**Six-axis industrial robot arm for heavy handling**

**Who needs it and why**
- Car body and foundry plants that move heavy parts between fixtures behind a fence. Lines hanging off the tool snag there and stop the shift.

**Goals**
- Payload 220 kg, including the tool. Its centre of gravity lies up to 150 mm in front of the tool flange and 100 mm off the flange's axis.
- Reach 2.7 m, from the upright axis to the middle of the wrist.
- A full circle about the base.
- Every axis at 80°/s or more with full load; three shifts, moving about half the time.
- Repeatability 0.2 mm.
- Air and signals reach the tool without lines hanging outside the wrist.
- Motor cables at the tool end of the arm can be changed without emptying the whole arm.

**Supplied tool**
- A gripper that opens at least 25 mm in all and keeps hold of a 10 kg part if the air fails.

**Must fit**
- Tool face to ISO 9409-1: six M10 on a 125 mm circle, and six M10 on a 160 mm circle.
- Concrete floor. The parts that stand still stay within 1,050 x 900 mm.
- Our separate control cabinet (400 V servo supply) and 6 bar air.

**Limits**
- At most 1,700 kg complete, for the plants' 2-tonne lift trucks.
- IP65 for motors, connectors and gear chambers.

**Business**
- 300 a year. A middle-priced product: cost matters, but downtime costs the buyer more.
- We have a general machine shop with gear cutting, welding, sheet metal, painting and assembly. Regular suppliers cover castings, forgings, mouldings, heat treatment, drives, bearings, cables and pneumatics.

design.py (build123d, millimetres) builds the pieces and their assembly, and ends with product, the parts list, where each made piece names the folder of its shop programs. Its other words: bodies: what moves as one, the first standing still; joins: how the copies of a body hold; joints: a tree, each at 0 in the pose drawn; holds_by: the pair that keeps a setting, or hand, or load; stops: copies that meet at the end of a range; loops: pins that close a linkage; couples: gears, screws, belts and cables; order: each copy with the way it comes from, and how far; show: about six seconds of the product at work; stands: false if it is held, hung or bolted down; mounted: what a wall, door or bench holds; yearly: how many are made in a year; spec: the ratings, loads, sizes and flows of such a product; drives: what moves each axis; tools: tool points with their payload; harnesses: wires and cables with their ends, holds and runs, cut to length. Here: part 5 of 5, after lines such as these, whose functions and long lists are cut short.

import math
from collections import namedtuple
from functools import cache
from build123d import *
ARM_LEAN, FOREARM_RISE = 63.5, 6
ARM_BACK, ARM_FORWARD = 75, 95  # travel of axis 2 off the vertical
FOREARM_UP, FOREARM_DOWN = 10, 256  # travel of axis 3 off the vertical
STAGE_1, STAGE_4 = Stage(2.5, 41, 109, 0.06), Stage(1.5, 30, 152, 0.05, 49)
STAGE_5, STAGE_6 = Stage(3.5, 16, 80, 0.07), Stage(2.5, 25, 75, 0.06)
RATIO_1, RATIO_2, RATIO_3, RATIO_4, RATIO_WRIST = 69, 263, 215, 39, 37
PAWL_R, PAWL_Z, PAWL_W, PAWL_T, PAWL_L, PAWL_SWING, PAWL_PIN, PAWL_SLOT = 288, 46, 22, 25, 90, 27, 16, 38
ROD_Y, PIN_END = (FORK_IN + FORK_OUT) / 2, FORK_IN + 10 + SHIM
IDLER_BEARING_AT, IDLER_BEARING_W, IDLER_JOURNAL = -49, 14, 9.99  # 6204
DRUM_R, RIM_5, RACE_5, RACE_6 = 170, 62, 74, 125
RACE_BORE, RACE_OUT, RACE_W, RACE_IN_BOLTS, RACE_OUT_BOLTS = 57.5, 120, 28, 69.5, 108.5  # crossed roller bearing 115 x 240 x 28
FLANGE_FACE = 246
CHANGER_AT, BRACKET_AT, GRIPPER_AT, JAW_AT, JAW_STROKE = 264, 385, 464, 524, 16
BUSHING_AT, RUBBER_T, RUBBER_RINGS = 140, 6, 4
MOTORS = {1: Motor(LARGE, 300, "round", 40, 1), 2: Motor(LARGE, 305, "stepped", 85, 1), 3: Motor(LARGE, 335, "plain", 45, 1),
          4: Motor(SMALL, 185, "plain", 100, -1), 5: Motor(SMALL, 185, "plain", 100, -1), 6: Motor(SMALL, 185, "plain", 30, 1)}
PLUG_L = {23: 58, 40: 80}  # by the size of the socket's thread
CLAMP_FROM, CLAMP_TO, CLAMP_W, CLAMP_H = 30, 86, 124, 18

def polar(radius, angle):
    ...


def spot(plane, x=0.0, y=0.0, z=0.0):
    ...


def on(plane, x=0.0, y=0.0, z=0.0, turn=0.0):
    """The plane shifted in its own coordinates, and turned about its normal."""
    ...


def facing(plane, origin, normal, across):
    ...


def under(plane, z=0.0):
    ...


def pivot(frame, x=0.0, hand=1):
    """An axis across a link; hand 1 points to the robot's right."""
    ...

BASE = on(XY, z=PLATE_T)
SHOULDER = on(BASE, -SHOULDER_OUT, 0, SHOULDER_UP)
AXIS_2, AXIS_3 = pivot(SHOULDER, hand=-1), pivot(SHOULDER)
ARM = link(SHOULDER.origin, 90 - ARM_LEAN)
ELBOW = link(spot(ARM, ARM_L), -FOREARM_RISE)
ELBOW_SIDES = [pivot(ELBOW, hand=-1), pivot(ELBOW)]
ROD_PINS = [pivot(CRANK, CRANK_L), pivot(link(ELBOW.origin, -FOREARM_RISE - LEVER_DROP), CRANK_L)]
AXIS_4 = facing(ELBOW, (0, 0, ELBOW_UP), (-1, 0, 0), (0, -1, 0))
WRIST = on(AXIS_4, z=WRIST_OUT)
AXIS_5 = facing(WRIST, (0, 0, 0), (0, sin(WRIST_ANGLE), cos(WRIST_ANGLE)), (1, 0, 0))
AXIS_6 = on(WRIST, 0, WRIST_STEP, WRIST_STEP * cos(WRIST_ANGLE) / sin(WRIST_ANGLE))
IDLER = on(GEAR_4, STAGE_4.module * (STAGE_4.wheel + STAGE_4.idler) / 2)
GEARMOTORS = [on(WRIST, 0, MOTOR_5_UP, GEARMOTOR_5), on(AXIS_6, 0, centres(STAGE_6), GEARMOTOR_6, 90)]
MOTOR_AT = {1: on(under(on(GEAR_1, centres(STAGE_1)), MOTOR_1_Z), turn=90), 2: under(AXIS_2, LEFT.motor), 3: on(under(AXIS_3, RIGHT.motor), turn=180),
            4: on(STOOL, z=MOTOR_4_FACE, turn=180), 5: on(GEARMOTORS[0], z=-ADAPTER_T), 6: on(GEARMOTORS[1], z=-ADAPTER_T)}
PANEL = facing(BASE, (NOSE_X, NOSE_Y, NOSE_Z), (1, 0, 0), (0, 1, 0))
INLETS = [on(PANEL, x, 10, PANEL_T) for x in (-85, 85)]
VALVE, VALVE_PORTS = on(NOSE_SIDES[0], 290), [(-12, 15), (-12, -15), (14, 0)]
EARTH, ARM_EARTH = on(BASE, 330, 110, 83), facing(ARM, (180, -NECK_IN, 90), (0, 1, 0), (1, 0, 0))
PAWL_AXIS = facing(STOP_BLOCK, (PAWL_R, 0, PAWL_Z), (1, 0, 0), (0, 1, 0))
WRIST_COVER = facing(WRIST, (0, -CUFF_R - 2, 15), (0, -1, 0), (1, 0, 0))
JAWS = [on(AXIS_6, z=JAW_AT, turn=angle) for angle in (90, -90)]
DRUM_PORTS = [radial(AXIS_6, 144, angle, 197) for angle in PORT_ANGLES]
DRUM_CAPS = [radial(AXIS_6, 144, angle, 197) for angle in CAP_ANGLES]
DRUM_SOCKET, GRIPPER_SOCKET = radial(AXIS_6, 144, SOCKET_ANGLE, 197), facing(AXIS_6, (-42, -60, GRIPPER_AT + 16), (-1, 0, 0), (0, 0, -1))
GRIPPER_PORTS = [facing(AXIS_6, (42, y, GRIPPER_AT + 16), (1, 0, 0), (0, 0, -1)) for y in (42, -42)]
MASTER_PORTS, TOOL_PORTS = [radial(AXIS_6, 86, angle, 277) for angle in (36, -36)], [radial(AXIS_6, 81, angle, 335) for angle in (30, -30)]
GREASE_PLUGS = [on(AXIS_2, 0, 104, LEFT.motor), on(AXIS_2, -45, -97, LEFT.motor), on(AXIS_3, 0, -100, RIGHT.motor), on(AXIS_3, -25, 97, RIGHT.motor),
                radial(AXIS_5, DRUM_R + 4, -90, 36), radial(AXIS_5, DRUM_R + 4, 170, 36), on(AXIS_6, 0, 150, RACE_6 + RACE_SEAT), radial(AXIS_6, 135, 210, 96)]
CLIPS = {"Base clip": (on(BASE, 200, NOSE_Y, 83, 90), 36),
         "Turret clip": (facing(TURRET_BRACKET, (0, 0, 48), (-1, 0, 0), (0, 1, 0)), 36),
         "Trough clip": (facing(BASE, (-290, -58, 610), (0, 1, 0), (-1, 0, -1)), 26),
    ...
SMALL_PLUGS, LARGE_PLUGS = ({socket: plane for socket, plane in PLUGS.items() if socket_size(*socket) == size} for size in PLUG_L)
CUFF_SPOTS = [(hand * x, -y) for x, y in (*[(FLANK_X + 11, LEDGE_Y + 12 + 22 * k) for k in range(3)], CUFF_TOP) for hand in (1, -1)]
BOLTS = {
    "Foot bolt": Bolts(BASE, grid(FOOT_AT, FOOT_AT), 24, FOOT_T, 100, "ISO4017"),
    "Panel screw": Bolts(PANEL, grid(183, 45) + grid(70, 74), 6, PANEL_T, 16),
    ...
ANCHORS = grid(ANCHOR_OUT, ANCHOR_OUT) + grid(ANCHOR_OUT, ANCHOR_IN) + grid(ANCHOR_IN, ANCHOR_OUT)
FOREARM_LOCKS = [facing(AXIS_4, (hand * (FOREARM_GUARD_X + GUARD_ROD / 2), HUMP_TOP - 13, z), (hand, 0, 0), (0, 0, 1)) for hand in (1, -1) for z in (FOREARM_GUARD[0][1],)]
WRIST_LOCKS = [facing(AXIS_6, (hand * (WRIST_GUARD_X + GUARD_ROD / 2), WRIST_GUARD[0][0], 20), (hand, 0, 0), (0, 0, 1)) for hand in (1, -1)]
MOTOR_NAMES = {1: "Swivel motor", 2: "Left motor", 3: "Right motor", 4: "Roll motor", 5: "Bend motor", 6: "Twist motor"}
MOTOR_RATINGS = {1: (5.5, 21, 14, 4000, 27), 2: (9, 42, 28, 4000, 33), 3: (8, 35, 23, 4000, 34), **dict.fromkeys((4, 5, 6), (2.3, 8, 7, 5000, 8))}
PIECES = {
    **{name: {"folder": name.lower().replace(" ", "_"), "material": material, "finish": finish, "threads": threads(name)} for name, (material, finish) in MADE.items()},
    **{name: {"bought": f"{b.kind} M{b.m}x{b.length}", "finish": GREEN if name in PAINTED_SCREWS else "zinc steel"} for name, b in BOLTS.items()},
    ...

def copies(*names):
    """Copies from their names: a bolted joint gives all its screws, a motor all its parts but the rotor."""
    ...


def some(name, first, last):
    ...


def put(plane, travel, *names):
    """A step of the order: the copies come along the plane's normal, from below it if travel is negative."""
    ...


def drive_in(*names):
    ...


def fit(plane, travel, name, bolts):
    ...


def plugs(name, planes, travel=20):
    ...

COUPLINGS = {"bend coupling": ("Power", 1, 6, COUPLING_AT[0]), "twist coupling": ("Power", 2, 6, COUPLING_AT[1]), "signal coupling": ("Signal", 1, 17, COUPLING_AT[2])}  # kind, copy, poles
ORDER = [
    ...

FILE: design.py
    *plugs("Tool fitting", GRIPPER_PORTS + TOOL_PORTS + MASTER_PORTS, 30), put(GRIPPER_SOCKET, 20, "Sensor socket-2"), *plugs("Sensor plug", [DRUM_SOCKET, GRIPPER_SOCKET]), *plugs("Grease plug", GREASE_PLUGS),
    *fit(PANEL, 30, "Connector panel", "Panel screw"), put(PANEL, 30, "Power inlet", "Signal inlet"), *drive_in("Inlet screw"), *plugs("Motor plug", SMALL_PLUGS.values(), 14), *plugs("Shoulder plug", LARGE_PLUGS.values(), 14),
    {"put": some("Forearm guard", 1, 2), "from": AXIS_4.y_dir, "travel": 40}, put(AXIS_6, -40, "Wrist guard-1", "Wrist guard-2"), *plugs("Guard screw", FOREARM_LOCKS + WRIST_LOCKS),
    *fit(WRIST_COVER, 20, "Wrist cover", "Wrist cover screw"), put(PANEL, 120, "Connector hood"), *drive_in("Left hood screw", "Right hood screw"),
]

BODIES = {
    "base": ["Base-1"],
    "pawl": ["Stop pawl-1"],
    "turret": copies("Turret", "Swivel reducer carrier", "Swivel O ring", "Turret screw", "Swivel sleeve", "Sleeve screw", "Turret bracket", "Turret bracket screw", "Turret clip", "Turret clip screw", "Trough clip", "Trough clip screw",
                     "Floor clip", "Floor clip screw", "Swivel motor", "Swivel motor screw", "Buffer pad-3", "Stop pad screw", *some("Shoulder seal", 1, 2), *some("Grease plug", 1, 4), "Oil plug-1", *some("Motor plug", 1, 4), *some("Shoulder plug", 1, 2), "Striker", "Striker screw",
                     *[f"{side} {part}" for side in ("Left", "Right") for part in ("reducer case", "O ring", "carrier", "carrier screw", "motor", "motor screw")]),
    "upper arm": copies("Upper arm", "Left reducer carrier", "Arm screw", "Arm bearing outer ring", "Hub cover", "Hub cover screw", "Arm stop", "Arm stop screw", "Stop buffer", "Stop buffer screw", "Buffer pad-2", "Flank pad screw",
                        "Foot clip", "Foot clip screw", "Head clip", "Head clip screw", "Earth lock washer-2", "Arm earth screw", *some("Bearing cap", 1, 2), *some("Elbow bearing outer ring", 1, 2), *some("Elbow seal", 1, 2)),
    "crank": copies("Crank", "Right reducer carrier", "Crank screw", "Stub axle", "Arm bearing inner ring", "Arm circlip", "Rod pin-1", "Rod shim-1", "Pin cap-1", "Crank pin screw", "Crank cap screw", *some("Rod bearing inner ring", 1, 2), *some("Rod seal", 1, 2)),
    "rod": copies("Rod", "Buffer pad-1", "Rod pad screw", *some("Rod bearing outer ring", 1, 4)),
    "elbow": copies("Elbow housing", "Elbow cap", "Elbow buffer", "Elbow buffer screw", "Left trunnion", "Right trunnion", "Left trunnion screw", "Right trunnion screw", *some("Elbow bearing inner ring", 1, 2), "Rod pin-2", "Rod shim-2", "Pin cap-2", "Lever pin screw", "Lever cap screw",
                    "Elbow shim", *some("Rod bearing inner ring", 3, 4), *some("Rod seal", 3, 4), "Elbow bracket", "Elbow bracket screw", "Elbow clip", "Elbow clip screw", "Roll reducer case", "Roll O ring", "Roll case screw", "Gear cover", "Gear cover screw",
                    "Pinion bearing outer ring", "Pinion seal", "Roll sleeve", "Entry tube", "Entry tube screw", "Roll motor", "Roll motor screw", *some("Oil plug", 3, 5), *some("Motor plug", 5, 6),
                    *some("Dowel", 3, 4), "Idler pin", "Idler bearing inner ring", "Idler washer", "Idler screw", *some("Pinion bearing washer", 1, 2), "Pinion bearing screw",
                    *some("Coupling clamp", 1, 2), "Clamp plate", "Coupling clamp screw", *[f"{kind} {half}-{k}" for kind, k, _, _ in COUPLINGS.values() for half in ("coupling", "plug")]),
    "forearm": copies("Forearm", "Roll reducer carrier", "Roll seal", "Forearm screw", *some("Forearm washer", 1, len(BOLTS["Forearm screw"].spots)), *some("Cuff washer", 1, len(CUFF_SPOTS)),
                      "Forearm clip", "Forearm clip screw", *some("Forearm guard", 1, 2), *some("Guard screw", 1, 2), *some("Dowel", 1, 2), "Cuff screw", "Belly screw", *some("Belly washer", 1, 3), *some("Nose cap", 1, 3), *some("Drive pin", 1, 2),
                      "Wrist housing", "Wrist cover", "Wrist cover screw", "Wrist seal-1", "Mesh spacer", "Adapter plate-1", "Wrist reducer case-1", "Bend adapter screw", "Bend motor", "Bend motor screw",
                      "Bearing ring", "Rim screw", "Cross roller outer ring-1", "Bend outer screw", *some("Grease plug", 5, 6), *some("Motor plug", 7, 8)),
    "wrist head": copies("Wrist head", "Cross roller inner ring-1", "Bevel ring", "Ring shim", "Wrist sleeve", "Bend inner screw", "Wrist seal-2", *some("Drive pin", 3, 4), "Adapter plate-2", "Wrist reducer case-2", "Twist adapter screw", "Twist motor", "Twist motor screw",
                         "Cross roller outer ring-2", "Twist outer screw", "Twist short screw", *some("Wrist guard", 1, 2), *some("Guard screw", 3, 4), *some("Grease plug", 7, 8), *some("Motor plug", 9, 10), "Wrist clip", "Wrist clip screw"),
    "flange": copies("Output body", "Twist gear", "Cross roller inner ring-2", "Twist inner screw", *some("Bushing shell", 1, 2), *some("Bushing ring", 1, RUBBER_RINGS), "Bushing screw", "Tool flange", "Flange screw", "Flange drum", "Drum screw",
                     *some("Blanking plug", 1, len(DRUM_CAPS)), *some("Drum fitting", 1, 2), "Tool dowel", "Tool adapter", "Changer master", "Changer ring", "Changer tool side", "Changer screw", "Tool bracket", "Tool bracket screw",
                     "Gripper body", "Gripper screw", *some("Tool fitting", 1, 6), *some("Sensor socket", 1, 2), *some("Sensor plug", 1, 2)),
    "upper jaw": copies("Gripper jaw-1", "Finger-1", "Upper finger screw"),
    "lower jaw": copies("Gripper jaw-2", "Finger-2", "Lower finger screw"),
    "gear 1": copies("Swivel reducer input", "Swivel gear", "Swivel gear screw", "Swivel seal"),
    "rotor 1": copies("Swivel motor rotor", "Swivel pinion", "Swivel pinion washer", "Swivel pinion screw"),
    "rotor 2": copies("Left motor rotor", "Left reducer input"),
    "rotor 3": copies("Right motor rotor", "Right reducer input"),
    "gear 4": copies("Roll reducer input", "Roll gear", "Roll gear screw"),
    "idler": copies("Roll idler", "Idler bearing outer ring", "Idler circlip"),
    "rotor 4": copies("Roll motor rotor", "Roll pinion", "Roll pinion washer", "Roll pinion screw", "Pinion bearing inner ring", "Pinion circlip", "Pinion key", *some("Coupling hub", 1, 2), "Coupling spider", "Hub screw"),
    "pinion 5": copies("Wrist reducer carrier-1", "Bevel pinion", "Bevel pinion screw", *some("Drive pin", 5, 6)),
    "rotor 5": copies("Bend motor rotor", "Wrist reducer input-1"),
    "pinion 6": copies("Wrist reducer carrier-2", "Twist pinion", "Twist pinion screw", *some("Drive pin", 7, 8)),
    "rotor 6": copies("Twist motor rotor", "Wrist reducer input-2"),
}


def hinge(name, parent, child, plane, z=0.0, limits=None):
    return {"name": name, "type": "hinge", "on": parent, "moves": child, "at": spot(plane, z=z), "axis": plane.z_dir, **({"range": limits} if limits else {})}


def unit_couple(follows, drive, ratio, name, copy=1):
    return {"follows": follows, "drive": drive, "ratio": ratio, "between": [f"{name} input-{copy}", f"{name} carrier-{copy}"], "unit": True}


def gear_couple(follows, drive, ratio, pinion, wheel):
    return {"follows": follows, "drive": drive, "ratio": ratio, "between": copies(pinion, wheel)}


def servo(axis, rated, peak, speed):
    return {"joint": f"axis {axis}", "by": copies(MOTOR_NAMES[axis] + " stator", MOTOR_NAMES[axis] + " rotor"), "rated": rated, "peak": peak, "speed": speed, "brake": True}


# Supply rails, all switched and fused in the control cabinet, which is left out:
#   six servo inverters, 3 x 400 V, 14, 28, 23, 7, 7 and 7 A: power inlet, poles 1 to 12 of 40 A and 13 to 24 of 16 A; three phases and earth to each motor,
#   as fine single cores that bear the twist of axis 1 to the large ones, as a screened cable to the small ones
#   brakes, 24 V 1 A each, one safe output a motor: poles 25 to 36, two more cores to each motor; the stop circuit cuts inverters and brakes, which close by spring
#   encoders, 5 V 0.15 A each, with clock, data and the winding's thermistor: signal inlet, one screened cable of four twisted pairs to each motor
#   gripper valve, 24 V 0.1 A: signal inlet; its spring keeps the gripper shut without current; air at 6 bar: two hoses through all six axes to the flange drum
#   jaw sensors, 24 V 0.05 A, open and shut, two inputs: signal inlet, one screened cable to the socket in the flange drum, and a lead from there to the gripper
#   earth: a stud each on base and upper arm; turret, elbow, forearm and wrist head are earthed through their motors
SINGLE_CORES = {1: 4, 2: 10, 3: 6}  # mm2
POWER_CORES = [("U", "black", 1), ("V", "brown", 2), ("W", "grey", 6), ("PE", "green-yellow", 3), ("BRAKE+", "red", 4), ("BRAKE-", "white", 5)]  # pin 3 is the leading earth contact
SIGNAL_CORES = [("5V", "brown"), ("0V", "white"), ("DATA+", "grey"), ("DATA-", "pink"), ("CLOCK+", "green"), ("CLOCK-", "yellow"), ("TEMP+", "red"), ("TEMP-", "blue")]
SENSOR_CORES = [("JAW 24V", "brown"), ("JAW SHUT", "white"), ("JAW 0V", "blue"), ("JAW OPEN", "black")]
SENSOR_CABLE = {"kind": "4x0.25 screened robot cable, for 360 degrees of torsion a metre", "d": 5.3}


def end(copy, by, plane, z=0.0, **more):
    return {"on": copy, "by": by, "at": spot(plane, z=z), "out": plane.z_dir, **more}


def fitting_mouth(port):
    return facing(port, (22, 0, 14), (1, 0, 0), (0, 1, 0))


def power_cores(axis):
    poles = [*range(4 * axis - 3, 4 * axis + 1), 23 + 2 * axis, 24 + 2 * axis]
    amps = [MOTOR_RATINGS[axis][2]] * 3 + [0, 1, 1]
    return [[net if net == "PE" else f"M{axis} {net}", str(poles[k]), str(pin), colour, amps[k]] for k, (net, colour, pin) in enumerate(POWER_CORES)]


def motor_wires(axis):
    return [[net, f"power.{pole}", f"m{axis}.{pin}", f"{1 if 'BRAKE' in net else SINGLE_CORES[axis]} mm2 PTFE flex 600 V {colour}", amps] for net, pole, pin, colour, amps in power_cores(axis)]


def motor_cables(axis, wrist=False):
    """A motor's cables from the inlets; those of axes 5 and 6 part at the couplings behind the elbow, and wrist gives their far halves."""
    signal = [[f"E{axis} {net}", str(8 * (axis - 1) + k), str(k), colour, 0.15] for k, (net, colour) in enumerate(SIGNAL_CORES, 1)]
    cables = [{"kind": "8x0.25 screened robot cable, twisted pairs", "d": 6.8, "from": "signal", "to": f"e{axis}", "cores": signal}]
    if axis not in SINGLE_CORES:
        cables.append({"kind": "6x1 PTFE screened robot cable, 600 V", "d": 7.5, "from": "power", "to": f"m{axis}", "cores": power_cores(axis)})
    for cable, name, skip in zip(cables if axis >= 5 else [], ("signal", "bend" if axis == 5 else "twist"), (len(signal) * (axis - 5), 0)):
        cable["from" if wrist else "to"] = name + " coupling"
        for core in cable["cores"]:
            core[1 if wrist else 2] = str(skip + int(core[2]))
    return cables


def motor_ends(*axes):
    return {f"{'m' if hand > 0 else 'e'}{axis}": end(MOTOR_NAMES[axis] + "-1", f"M{size} {6 if hand > 0 else 12}", plane, PLUG_L[size], drawn=f"{name}-{k}", keyed="insert and reach")
            for name, size, planes in (("Motor plug", 23, SMALL_PLUGS), ("Shoulder plug", 40, LARGE_PLUGS)) for k, ((axis, hand), plane) in enumerate(planes.items(), 1) if axis in axes}


def couplings(half, mate, side):
    """One harness's halves of the couplings, each screwed to its mate on the other harness, pin for pin."""
    return {name: end(f"{kind} {mate}-{k}", f"M23 {poles}", side(plane), PLUG_L[23], drawn=f"{kind} {half}-{k}", keyed="insert and its coding") for name, (kind, k, poles, plane) in COUPLINGS.items()}


def clipped(*names):
    return {name.lower(): {"by": f"{name} clip-1", "at": spot(plane, z=d / 2 + 3), "along": plane.y_dir, "after": f"{name} clip screw-1"} for name in names for plane, d in [CLIPS[name + " clip"]]}


def sensor_cable(start, to, skip=0):
    return {**SENSOR_CABLE, "from": start, "to": to, "cores": [[net, str(skip + k), str(k), colour, 0.05] for k, (net, colour) in enumerate(SENSOR_CORES, 1)]}


def covered(cover, *via):
    return {"via": list(via), "cover": cover}


def lead(frame, *points):
    return [spot(frame, *p) for p in points]


def tool_hose(name, first, first_port, second, second_port, length, points=()):
    return {"name": name, "ends": {"in": end(first, "fitting", fitting_mouth(first_port)), "out": end(second, "fitting", fitting_mouth(second_port))},
            "runs": [["in", length, *points, "out"]], "cables": [{**HOSE, "from": "in", "to": "out"}]}


HOSE, ROBOT_HOSE = {"kind": "blue PU hose", "d": 8}, {"kind": "blue PU hose 8x5, kink-resistant robot grade for 360 degrees of torsion a metre", "d": 8}
HARNESSES = [
    {"name": "Arm", "after": "Twist motor screw-1",
     "ends": {"power": end("Connector panel-1", "heavy-duty 38", under(INLETS[0]), 12, drawn="Power inlet-1", amps=40, keyed="coding pins", fitted_in_place=True),
              "signal": end("Connector panel-1", "heavy-duty 64", under(INLETS[1]), 12, drawn="Signal inlet-1", amps=10, keyed="coding pins", fitted_in_place=True),
              "earth": {"on": "Earth screw-1", "by": "ring M6", "at": spot(EARTH, z=0.7), "out": [0, -1, 0], "row": [0, 0, 1]},
              "arm earth": {"on": "Arm earth screw-1", "by": "ring M6", "at": spot(ARM_EARTH, z=0.7), "out": ARM.x_dir, "row": ARM_EARTH.z_dir},
              "sensors": end("Sensor socket-1", "solder", under(DRUM_SOCKET), 10), **couplings("coupling", "plug", under),
              **{name: end("Valve-1", by, under(on(VALVE, *port)), 34) for name, by, port in zip(("open", "shut", "coil"), ("fitting", "fitting", "M8 3"), VALVE_PORTS)},
              **motor_ends(1, 2, 3, 4),
              **{f"drum{k}": end(f"Drum fitting-{k}", "fitting", under(port), 18) for k, port in enumerate(DRUM_PORTS, 1)}},
     "holds": {**clipped("Base", "Turret", "Trough", "Floor", "Foot", "Head", "Elbow"),
               "bushing": {"by": "Bushing ring-1", "at": spot(AXIS_6, z=BUSHING_AT + RUBBER_T / 2), "along": AXIS_6.z_dir, "after": "Bushing screw-1"}},
     "runs": [*[covered("ties", inlet, 235, "base") for inlet in ("power", "signal")], ["earth", 230, "base"], ["open", 220, "base"], ["shut", 210, "base"], ["coil", 228, "base"],
              covered("braid", "base", 1110, *lead(BASE, (60, -130, 70), (-100, -140, 45), (-170, -10, 40), (-90, 70, 60), (-10, 20, 150), (0, 0, 300)), "turret"),  # a loose coil, which winds and unwinds
              covered("sleeve", "turret", 200, "m1"), ["turret", 200, "e1"],
              covered("sleeve", "turret", 865, *lead(BASE, (-50, -60, 560), (-145, -190, 500), (-160, -290, 495), (-270, -400, 530), (-380, -425, 630)), "m2"),
              ["turret", 930, *lead(BASE, (-50, -60, 540), (-145, -190, 475), (-160, -290, 472), (-290, -400, 505), (-415, -430, 630)), "e2"],
              covered("sleeve", "turret", 335, *lead(BASE, (-50, 20, 535), (-125, 55, 480)), "floor"),
              covered("sleeve", "floor", 620, *lead(BASE, (-155, 290, 460), (-290, 420, 560), (-400, 490, 700)), "m3"),
              ["floor", 630, *lead(BASE, (-150, 290, 448), (-270, 430, 550), (-375, 500, 700)), "e3"],
              covered("braid", "turret", 370, *lead(BASE, (-90, -10, 560), (-200, -35, 560)), "trough"),
              covered("braid", "trough", 530, *lead(ARM, (25, -41, -10)), "foot"),
              covered("braid", "foot", 610, "head"), ["foot", 200, *lead(ARM, (315, -42, 50), (280, -52, 88)), "arm earth"],
              covered("braid", "head", 610, *lead(ELBOW, (0, -23, -15)), "elbow"),
              ["elbow", 480, *lead(ELBOW, (350, -50, 32), (420, -70, 25), (490, -120, 15), (450, -175, 85)), "m4"],
              ["elbow", 700, *lead(ELBOW, (350, -48, 18), (410, -66, 10), (445, -80, -45), (400, -90, -95), (360, -105, -40), (420, -120, 15), (470, -150, 55), (445, -190, 95)), "e4"],
              *[["elbow", length, name] for name, length in zip(COUPLINGS, (102, 126, 110))],
              # hoses and sensor cable lie loose, side by side, from the elbow to the flange: three axes twist each by 270 degrees a metre at most
              ["elbow", 2260, *lead(ELBOW, (345, -5, 62), (395, 20, 150), (260, 8, 235), (0, 0, 238), (-250, 0, 232), (-500, -8, 218)),
               *lead(WRIST, (10, -55, -270), (10, -70, -110)), *lead(AXIS_5, (10, 0, 0), (8, 0, 100)), *lead(AXIS_6, (0, 0, 70)), "bushing"],
              ["bushing", 165, "drum1"], ["bushing", 165, "drum2"], ["bushing", 170, *lead(AXIS_6, (*polar(95, 240), 195)), "sensors"]],
     "wires": [*[wire for axis in SINGLE_CORES for wire in motor_wires(axis)], ["PE", "power.37", "earth.1", "6 mm2 green-yellow", 0], ["PE", "power.38", "arm earth.1", "4 mm2 flex green-yellow", 0]],
     "cables": [*[cable for axis in MOTORS for cable in motor_cables(axis)], {**ROBOT_HOSE, "from": "open", "to": "drum1"}, {**ROBOT_HOSE, "from": "shut", "to": "drum2"}, sensor_cable("signal", "sensors", 50),
                {"kind": "2x0.5 cable", "d": 5, "from": "signal", "to": "coil", "cores": [["VALVE 24V", "49", "1", "brown", 0.1], ["VALVE 0V", "50", "3", "blue", 0.1]]}]},
    {"name": "Wrist", "after": "Twist motor screw-1",
     "ends": {**couplings("plug", "coupling", on), **motor_ends(5, 6)},
     "holds": {**clipped("Forearm", "Wrist"), **{name + " clamp": {"by": "Coupling clamp-1", "at": spot(plane, z=CLAMP_TO - 8), "along": plane.z_dir, "after": "Coupling clamp screw-1"} for name, (*_, plane) in COUPLINGS.items()}},
     "runs": [*[[name, CLAMP_TO - 8 - PLUG_L[23], name + " clamp", 1370, *lead(plane, (0, 90, 185)), *lead(ELBOW, (480, y, 255), (230, y, 272), (0, y, 266), (-250, y, 275)), "forearm"] for (name, (*_, plane)), y in zip(COUPLINGS.items(), (-13, 13, 0))],
              ["forearm", 265, *lead(AXIS_4, (12, 95, 650)), "m5"], ["forearm", 265, *lead(AXIS_4, (-12, 95, 650)), "e5"],
              covered("braid", "forearm", 1100, *lead(AXIS_4, (-18, -15, 690)), *lead(WRIST, (-18, -65, -270), (-15, -85, -110)), *lead(AXIS_5, (-20, 6, 0), (-26, 10, 120)), *lead(AXIS_6, (-70, 60, -10)), "wrist"),
              ["wrist", 77, "m6"], ["wrist", 77, "e6"]],
     "cables": motor_cables(5, True) + motor_cables(6, True)},
    {"name": "Gripper lead",
     "ends": {name: end(f"Sensor socket-{k}", "M12 4", facing(socket, (24, 0, 24), (1, 0, 0), (0, 1, 0)), drawn=f"Sensor plug-{k}") for k, (name, socket) in enumerate((("drum", DRUM_SOCKET), ("gripper", GRIPPER_SOCKET)), 1)},
     "runs": [["drum", 260, "gripper"]], "cables": [sensor_cable("drum", "gripper")]},
    *[tool_hose(f"Changer hose {k + 1}", f"Drum fitting-{k + 1}", DRUM_PORTS[k], f"Tool fitting-{k + 5}", MASTER_PORTS[k], 290, lead(AXIS_6, (156, hand * 14, 325), (120, hand * 36, 372), (84, hand * 57, 335)))
      for k, hand in enumerate((1, -1))],
    *[tool_hose(f"Gripper hose {k + 1}", f"Tool fitting-{k + 3}", TOOL_PORTS[k], f"Tool fitting-{k + 1}", GRIPPER_PORTS[k], 111) for k in range(2)],
    *[{"name": name,
       "ends": {"valve": end("Valve-1", "fitting", facing(VALVE, (-48, 98, z), (-1, 0, 0), (0, 1, 0))), "line": {"by": "open", "at": [x, -420, 50], "out": [-0.5, 0.5, 0.7]}},
       "runs": [["valve", length, *lead(VALVE, (-100, 50, z + 45), (-85, -60, z + 95)), "line"]], "cables": [{"kind": "white PU hose", "d": 8, "from": "valve", "to": "line"}]}
      for name, length, z, x in (("Air supply", 345, 24, 265), ("Exhaust", 320, 50, 235))],
]

product = {
    "name": "Six-axis hollow-wrist industrial robot, 220 kg, 2.7 m",
    "yearly": 300,
    "pieces": PIECES,
    "bodies": BODIES,
    # Seals and end caps are drawn as squeezed into their bores, and the m6 dowels at their nominal size
    # Motor flanges, covers, sleeves and shaft end washers that close a gear chamber are bedded in flange sealant
    "joins": [[*copies(a, b), "press"] for a, b in [
        ("Swivel seal", "Swivel gear"), ("Shoulder seal-1", "Left carrier"), ("Shoulder seal-2", "Right carrier"), ("Roll seal", "Roll reducer carrier"), ("Pinion seal", "Gear cover"),
        ("Wrist seal-1", "Wrist housing"), ("Wrist seal-2", "Wrist head"), ("Pinion bearing outer ring", "Gear cover"), ("Pinion bearing inner ring", "Roll pinion"),
        ("Elbow cap", "Left trunnion"), ("Dowel-1", "Wrist housing"), ("Dowel-2", "Wrist housing"), ("Dowel-3", "Gear cover"), ("Dowel-4", "Gear cover"), ("Tool dowel", "Tool flange"),
        ("Pawl pin", "Stop block"), ("Idler bearing outer ring", "Roll idler"), ("Arm bearing inner ring", "Stub axle"), ("Left trunnion", "Elbow housing"), ("Right trunnion", "Elbow housing"),
        ("Rod pin-1", "Crank"), ("Pin cap-1", "Crank"), ("Rod pin-2", "Elbow housing"), ("Pin cap-2", "Elbow housing"),
        *[(name, "Wrist housing") for name in some("Nose cap", 1, 3)], *zip(some("Drive pin", 1, 8), [f"Wrist reducer {part}-{k}" for part in ("case", "carrier") for k in (1, 1, 2, 2)]),
        *[(name, "Upper arm") for name in some("Elbow seal", 1, 2) + some("Bearing cap", 1, 2) + some("Elbow bearing outer ring", 1, 2)], *[(name, "Rod") for name in some("Rod bearing outer ring", 1, 4)]]],
    # Axis 3 sets the forearm 10 to 256 degrees off the vertical: its motor turns the crank, and the rod turns the elbow by as much.
    # At one shoulder angle only part of that is free: the controller keeps upper arm and forearm 19 to 138 degrees apart, short of the buffers
    "joints": [
        hinge("axis 1", "base", "turret", BASE, 300, [-180, 180]),
        hinge("axis 2", "turret", "upper arm", AXIS_2, 240, [ARM_LEAN - ARM_BACK, ARM_LEAN + ARM_FORWARD]),
        hinge("axis 3", "turret", "crank", pivot(SHOULDER, hand=-1), -250, [FOREARM_RISE - 90 + FOREARM_UP, FOREARM_RISE - 90 + FOREARM_DOWN]),
        hinge("elbow", "upper arm", "elbow", ELBOW_SIDES[0]),
        hinge("rod", "crank", "rod", ROD_PINS[0], ROD_Y),
        hinge("axis 4", "elbow", "forearm", AXIS_4, 40, [-200, 200]),
        hinge("axis 5", "forearm", "wrist head", AXIS_5, RACE_5 + RACE_W / 2, [-200, 200]),
        hinge("axis 6", "wrist head", "flange", AXIS_6, RACE_6 + RACE_W / 2, [-200, 200]),
        *[{"name": name, "type": "slide", "on": "flange", "moves": name, "at": spot(jaw, 76, 0, -13), "axis": jaw.x_dir, "range": [-JAW_STROKE, 0]} for name, jaw in zip(("upper jaw", "lower jaw"), JAWS)],
        hinge("gear 1", "turret", "gear 1", BASE, 300),
        hinge("gear 4", "elbow", "gear 4", AXIS_4, 30),
        hinge("idler", "elbow", "idler", IDLER, IDLER_BEARING_AT + IDLER_BEARING_W / 2),
        hinge("pawl", "base", "pawl", PAWL_AXIS, limits=[-2 * PAWL_SWING, 0]) | {"holds_by": "load"},  # the striker lifts it from 167 degrees on, and is stopped at 183
        hinge("pinion 5", "forearm", "pinion 5", GEARMOTORS[0], 62),
        hinge("pinion 6", "wrist head", "pinion 6", GEARMOTORS[1], 62),
        *[hinge(f"rotor {axis}", body, f"rotor {axis}", MOTOR_AT[axis], -8) for axis, body in zip(MOTORS, ("turret", "turret", "turret", "elbow", "forearm", "wrist head"))],
    ],
    "stops": [{"joint": "pawl", "at": angle, "between": copies("Stop pawl", "Stop block")} for angle in (-2 * PAWL_SWING, 0)],
    "loops": [{"between": ["rod", "elbow"], "at": spot(ROD_PINS[1], z=ROD_Y), "axis": [0, 1, 0]}],
    "couples": [
        unit_couple("gear 1", "axis 1", RATIO_1, "Swivel reducer"), gear_couple("rotor 1", "gear 1", STAGE_1.wheel / STAGE_1.pinion, "Swivel pinion", "Swivel gear"),
        unit_couple("rotor 2", "axis 2", -RATIO_2, "Left reducer"), unit_couple("rotor 3", "axis 3", RATIO_3, "Right reducer"),
        unit_couple("gear 4", "axis 4", RATIO_4, "Roll reducer"), gear_couple("idler", "gear 4", -STAGE_4.wheel / STAGE_4.idler, "Roll idler", "Roll gear"),
        gear_couple("rotor 4", "idler", -STAGE_4.idler / STAGE_4.pinion, "Roll pinion", "Roll idler"),
        gear_couple("pinion 5", "axis 5", STAGE_5.wheel / STAGE_5.pinion, "Bevel pinion", "Bevel ring"), unit_couple("rotor 5", "pinion 5", RATIO_WRIST, "Wrist reducer"),
        gear_couple("pinion 6", "axis 6", -STAGE_6.wheel / STAGE_6.pinion, "Twist pinion", "Twist gear"), unit_couple("rotor 6", "pinion 6", RATIO_WRIST, "Wrist reducer", 2),
    ],
    # Rated torques lie within stall torque x ratio x 0.85, and within what each reducer bears at a mean 10 rpm. At full speed the motors give them as an overload of seconds.
    # Reached out with 220 kg, axis 2 holds 7,800 N m and axis 3 holds 5,100: the rod takes the forearm's moment past axis 2. That is 80 to 83% of their motors' stall torque.
    "drives": [servo(1, 3100, 7800, 100), servo(2, 7900, 17500, 90), servo(3, 5500, 12000, 110), servo(4, 1320, 3300, 130), servo(5, 950, 2400, 125), servo(6, 690, 1400, 170),
               # one piston moves both jaws alike
               *[{"joint": name, "by": ["Gripper body-1", f"Gripper jaw-{k}"], "rated": 2000, "peak": 2000, "speed": 50} for k, name in enumerate(("upper jaw", "lower jaw"), 1)]],
    "tools": [{"on": "Tool flange-1", "at": spot(AXIS_6, z=FLANGE_FACE), "payload_kg": 220}],  # the tool's 20 kg count toward it
    "harnesses": HARNESSES,
    "order": ORDER,
    "show": [
        {"move": {"axis 1": 40, "axis 2": 88, "axis 3": 22, "axis 4": 60, "axis 5": 80}, "seconds": 1.6},
        {"move": {"upper jaw": -JAW_STROKE, "lower jaw": -JAW_STROKE}, "seconds": 0.4},
        {"move": {"axis 1": -10, "axis 2": 55, "axis 3": -7, "axis 4": 0, "axis 5": 0, "axis 6": 100}, "seconds": 1.2},
        {"move": {"axis 1": -60, "axis 2": 85, "axis 3": 17, "axis 4": -60, "axis 5": -80, "axis 6": -100}, "seconds": 1.6},
        {"move": {"upper jaw": 0, "lower jaw": 0}, "seconds": 0.4},
        {"move": {f"axis {axis}": 0 for axis in MOTORS}, "seconds": 1.6},
    ],
    "stands": False,
    "mounted": ["Floor plate-1", *some("Anchor", 1, len(ANCHORS))],
    # IP65 holds for motors, plugs and gear chambers; the cable ways through the links are open
    # The air runs in hoses and inside valve, fittings, changer and gripper, whose passages are drawn solid
    # Links, crank and rod have no guards of their own: the robot works behind a fence
    "spec": {"grams": 1290000 + 180000 + 20000, "volts": 400, "ip": 65, "mates": [["Tool flange-1", "PCD 125"], ["Tool flange-1", "PCD 160"]]},  # robot, floor plate, tool
}
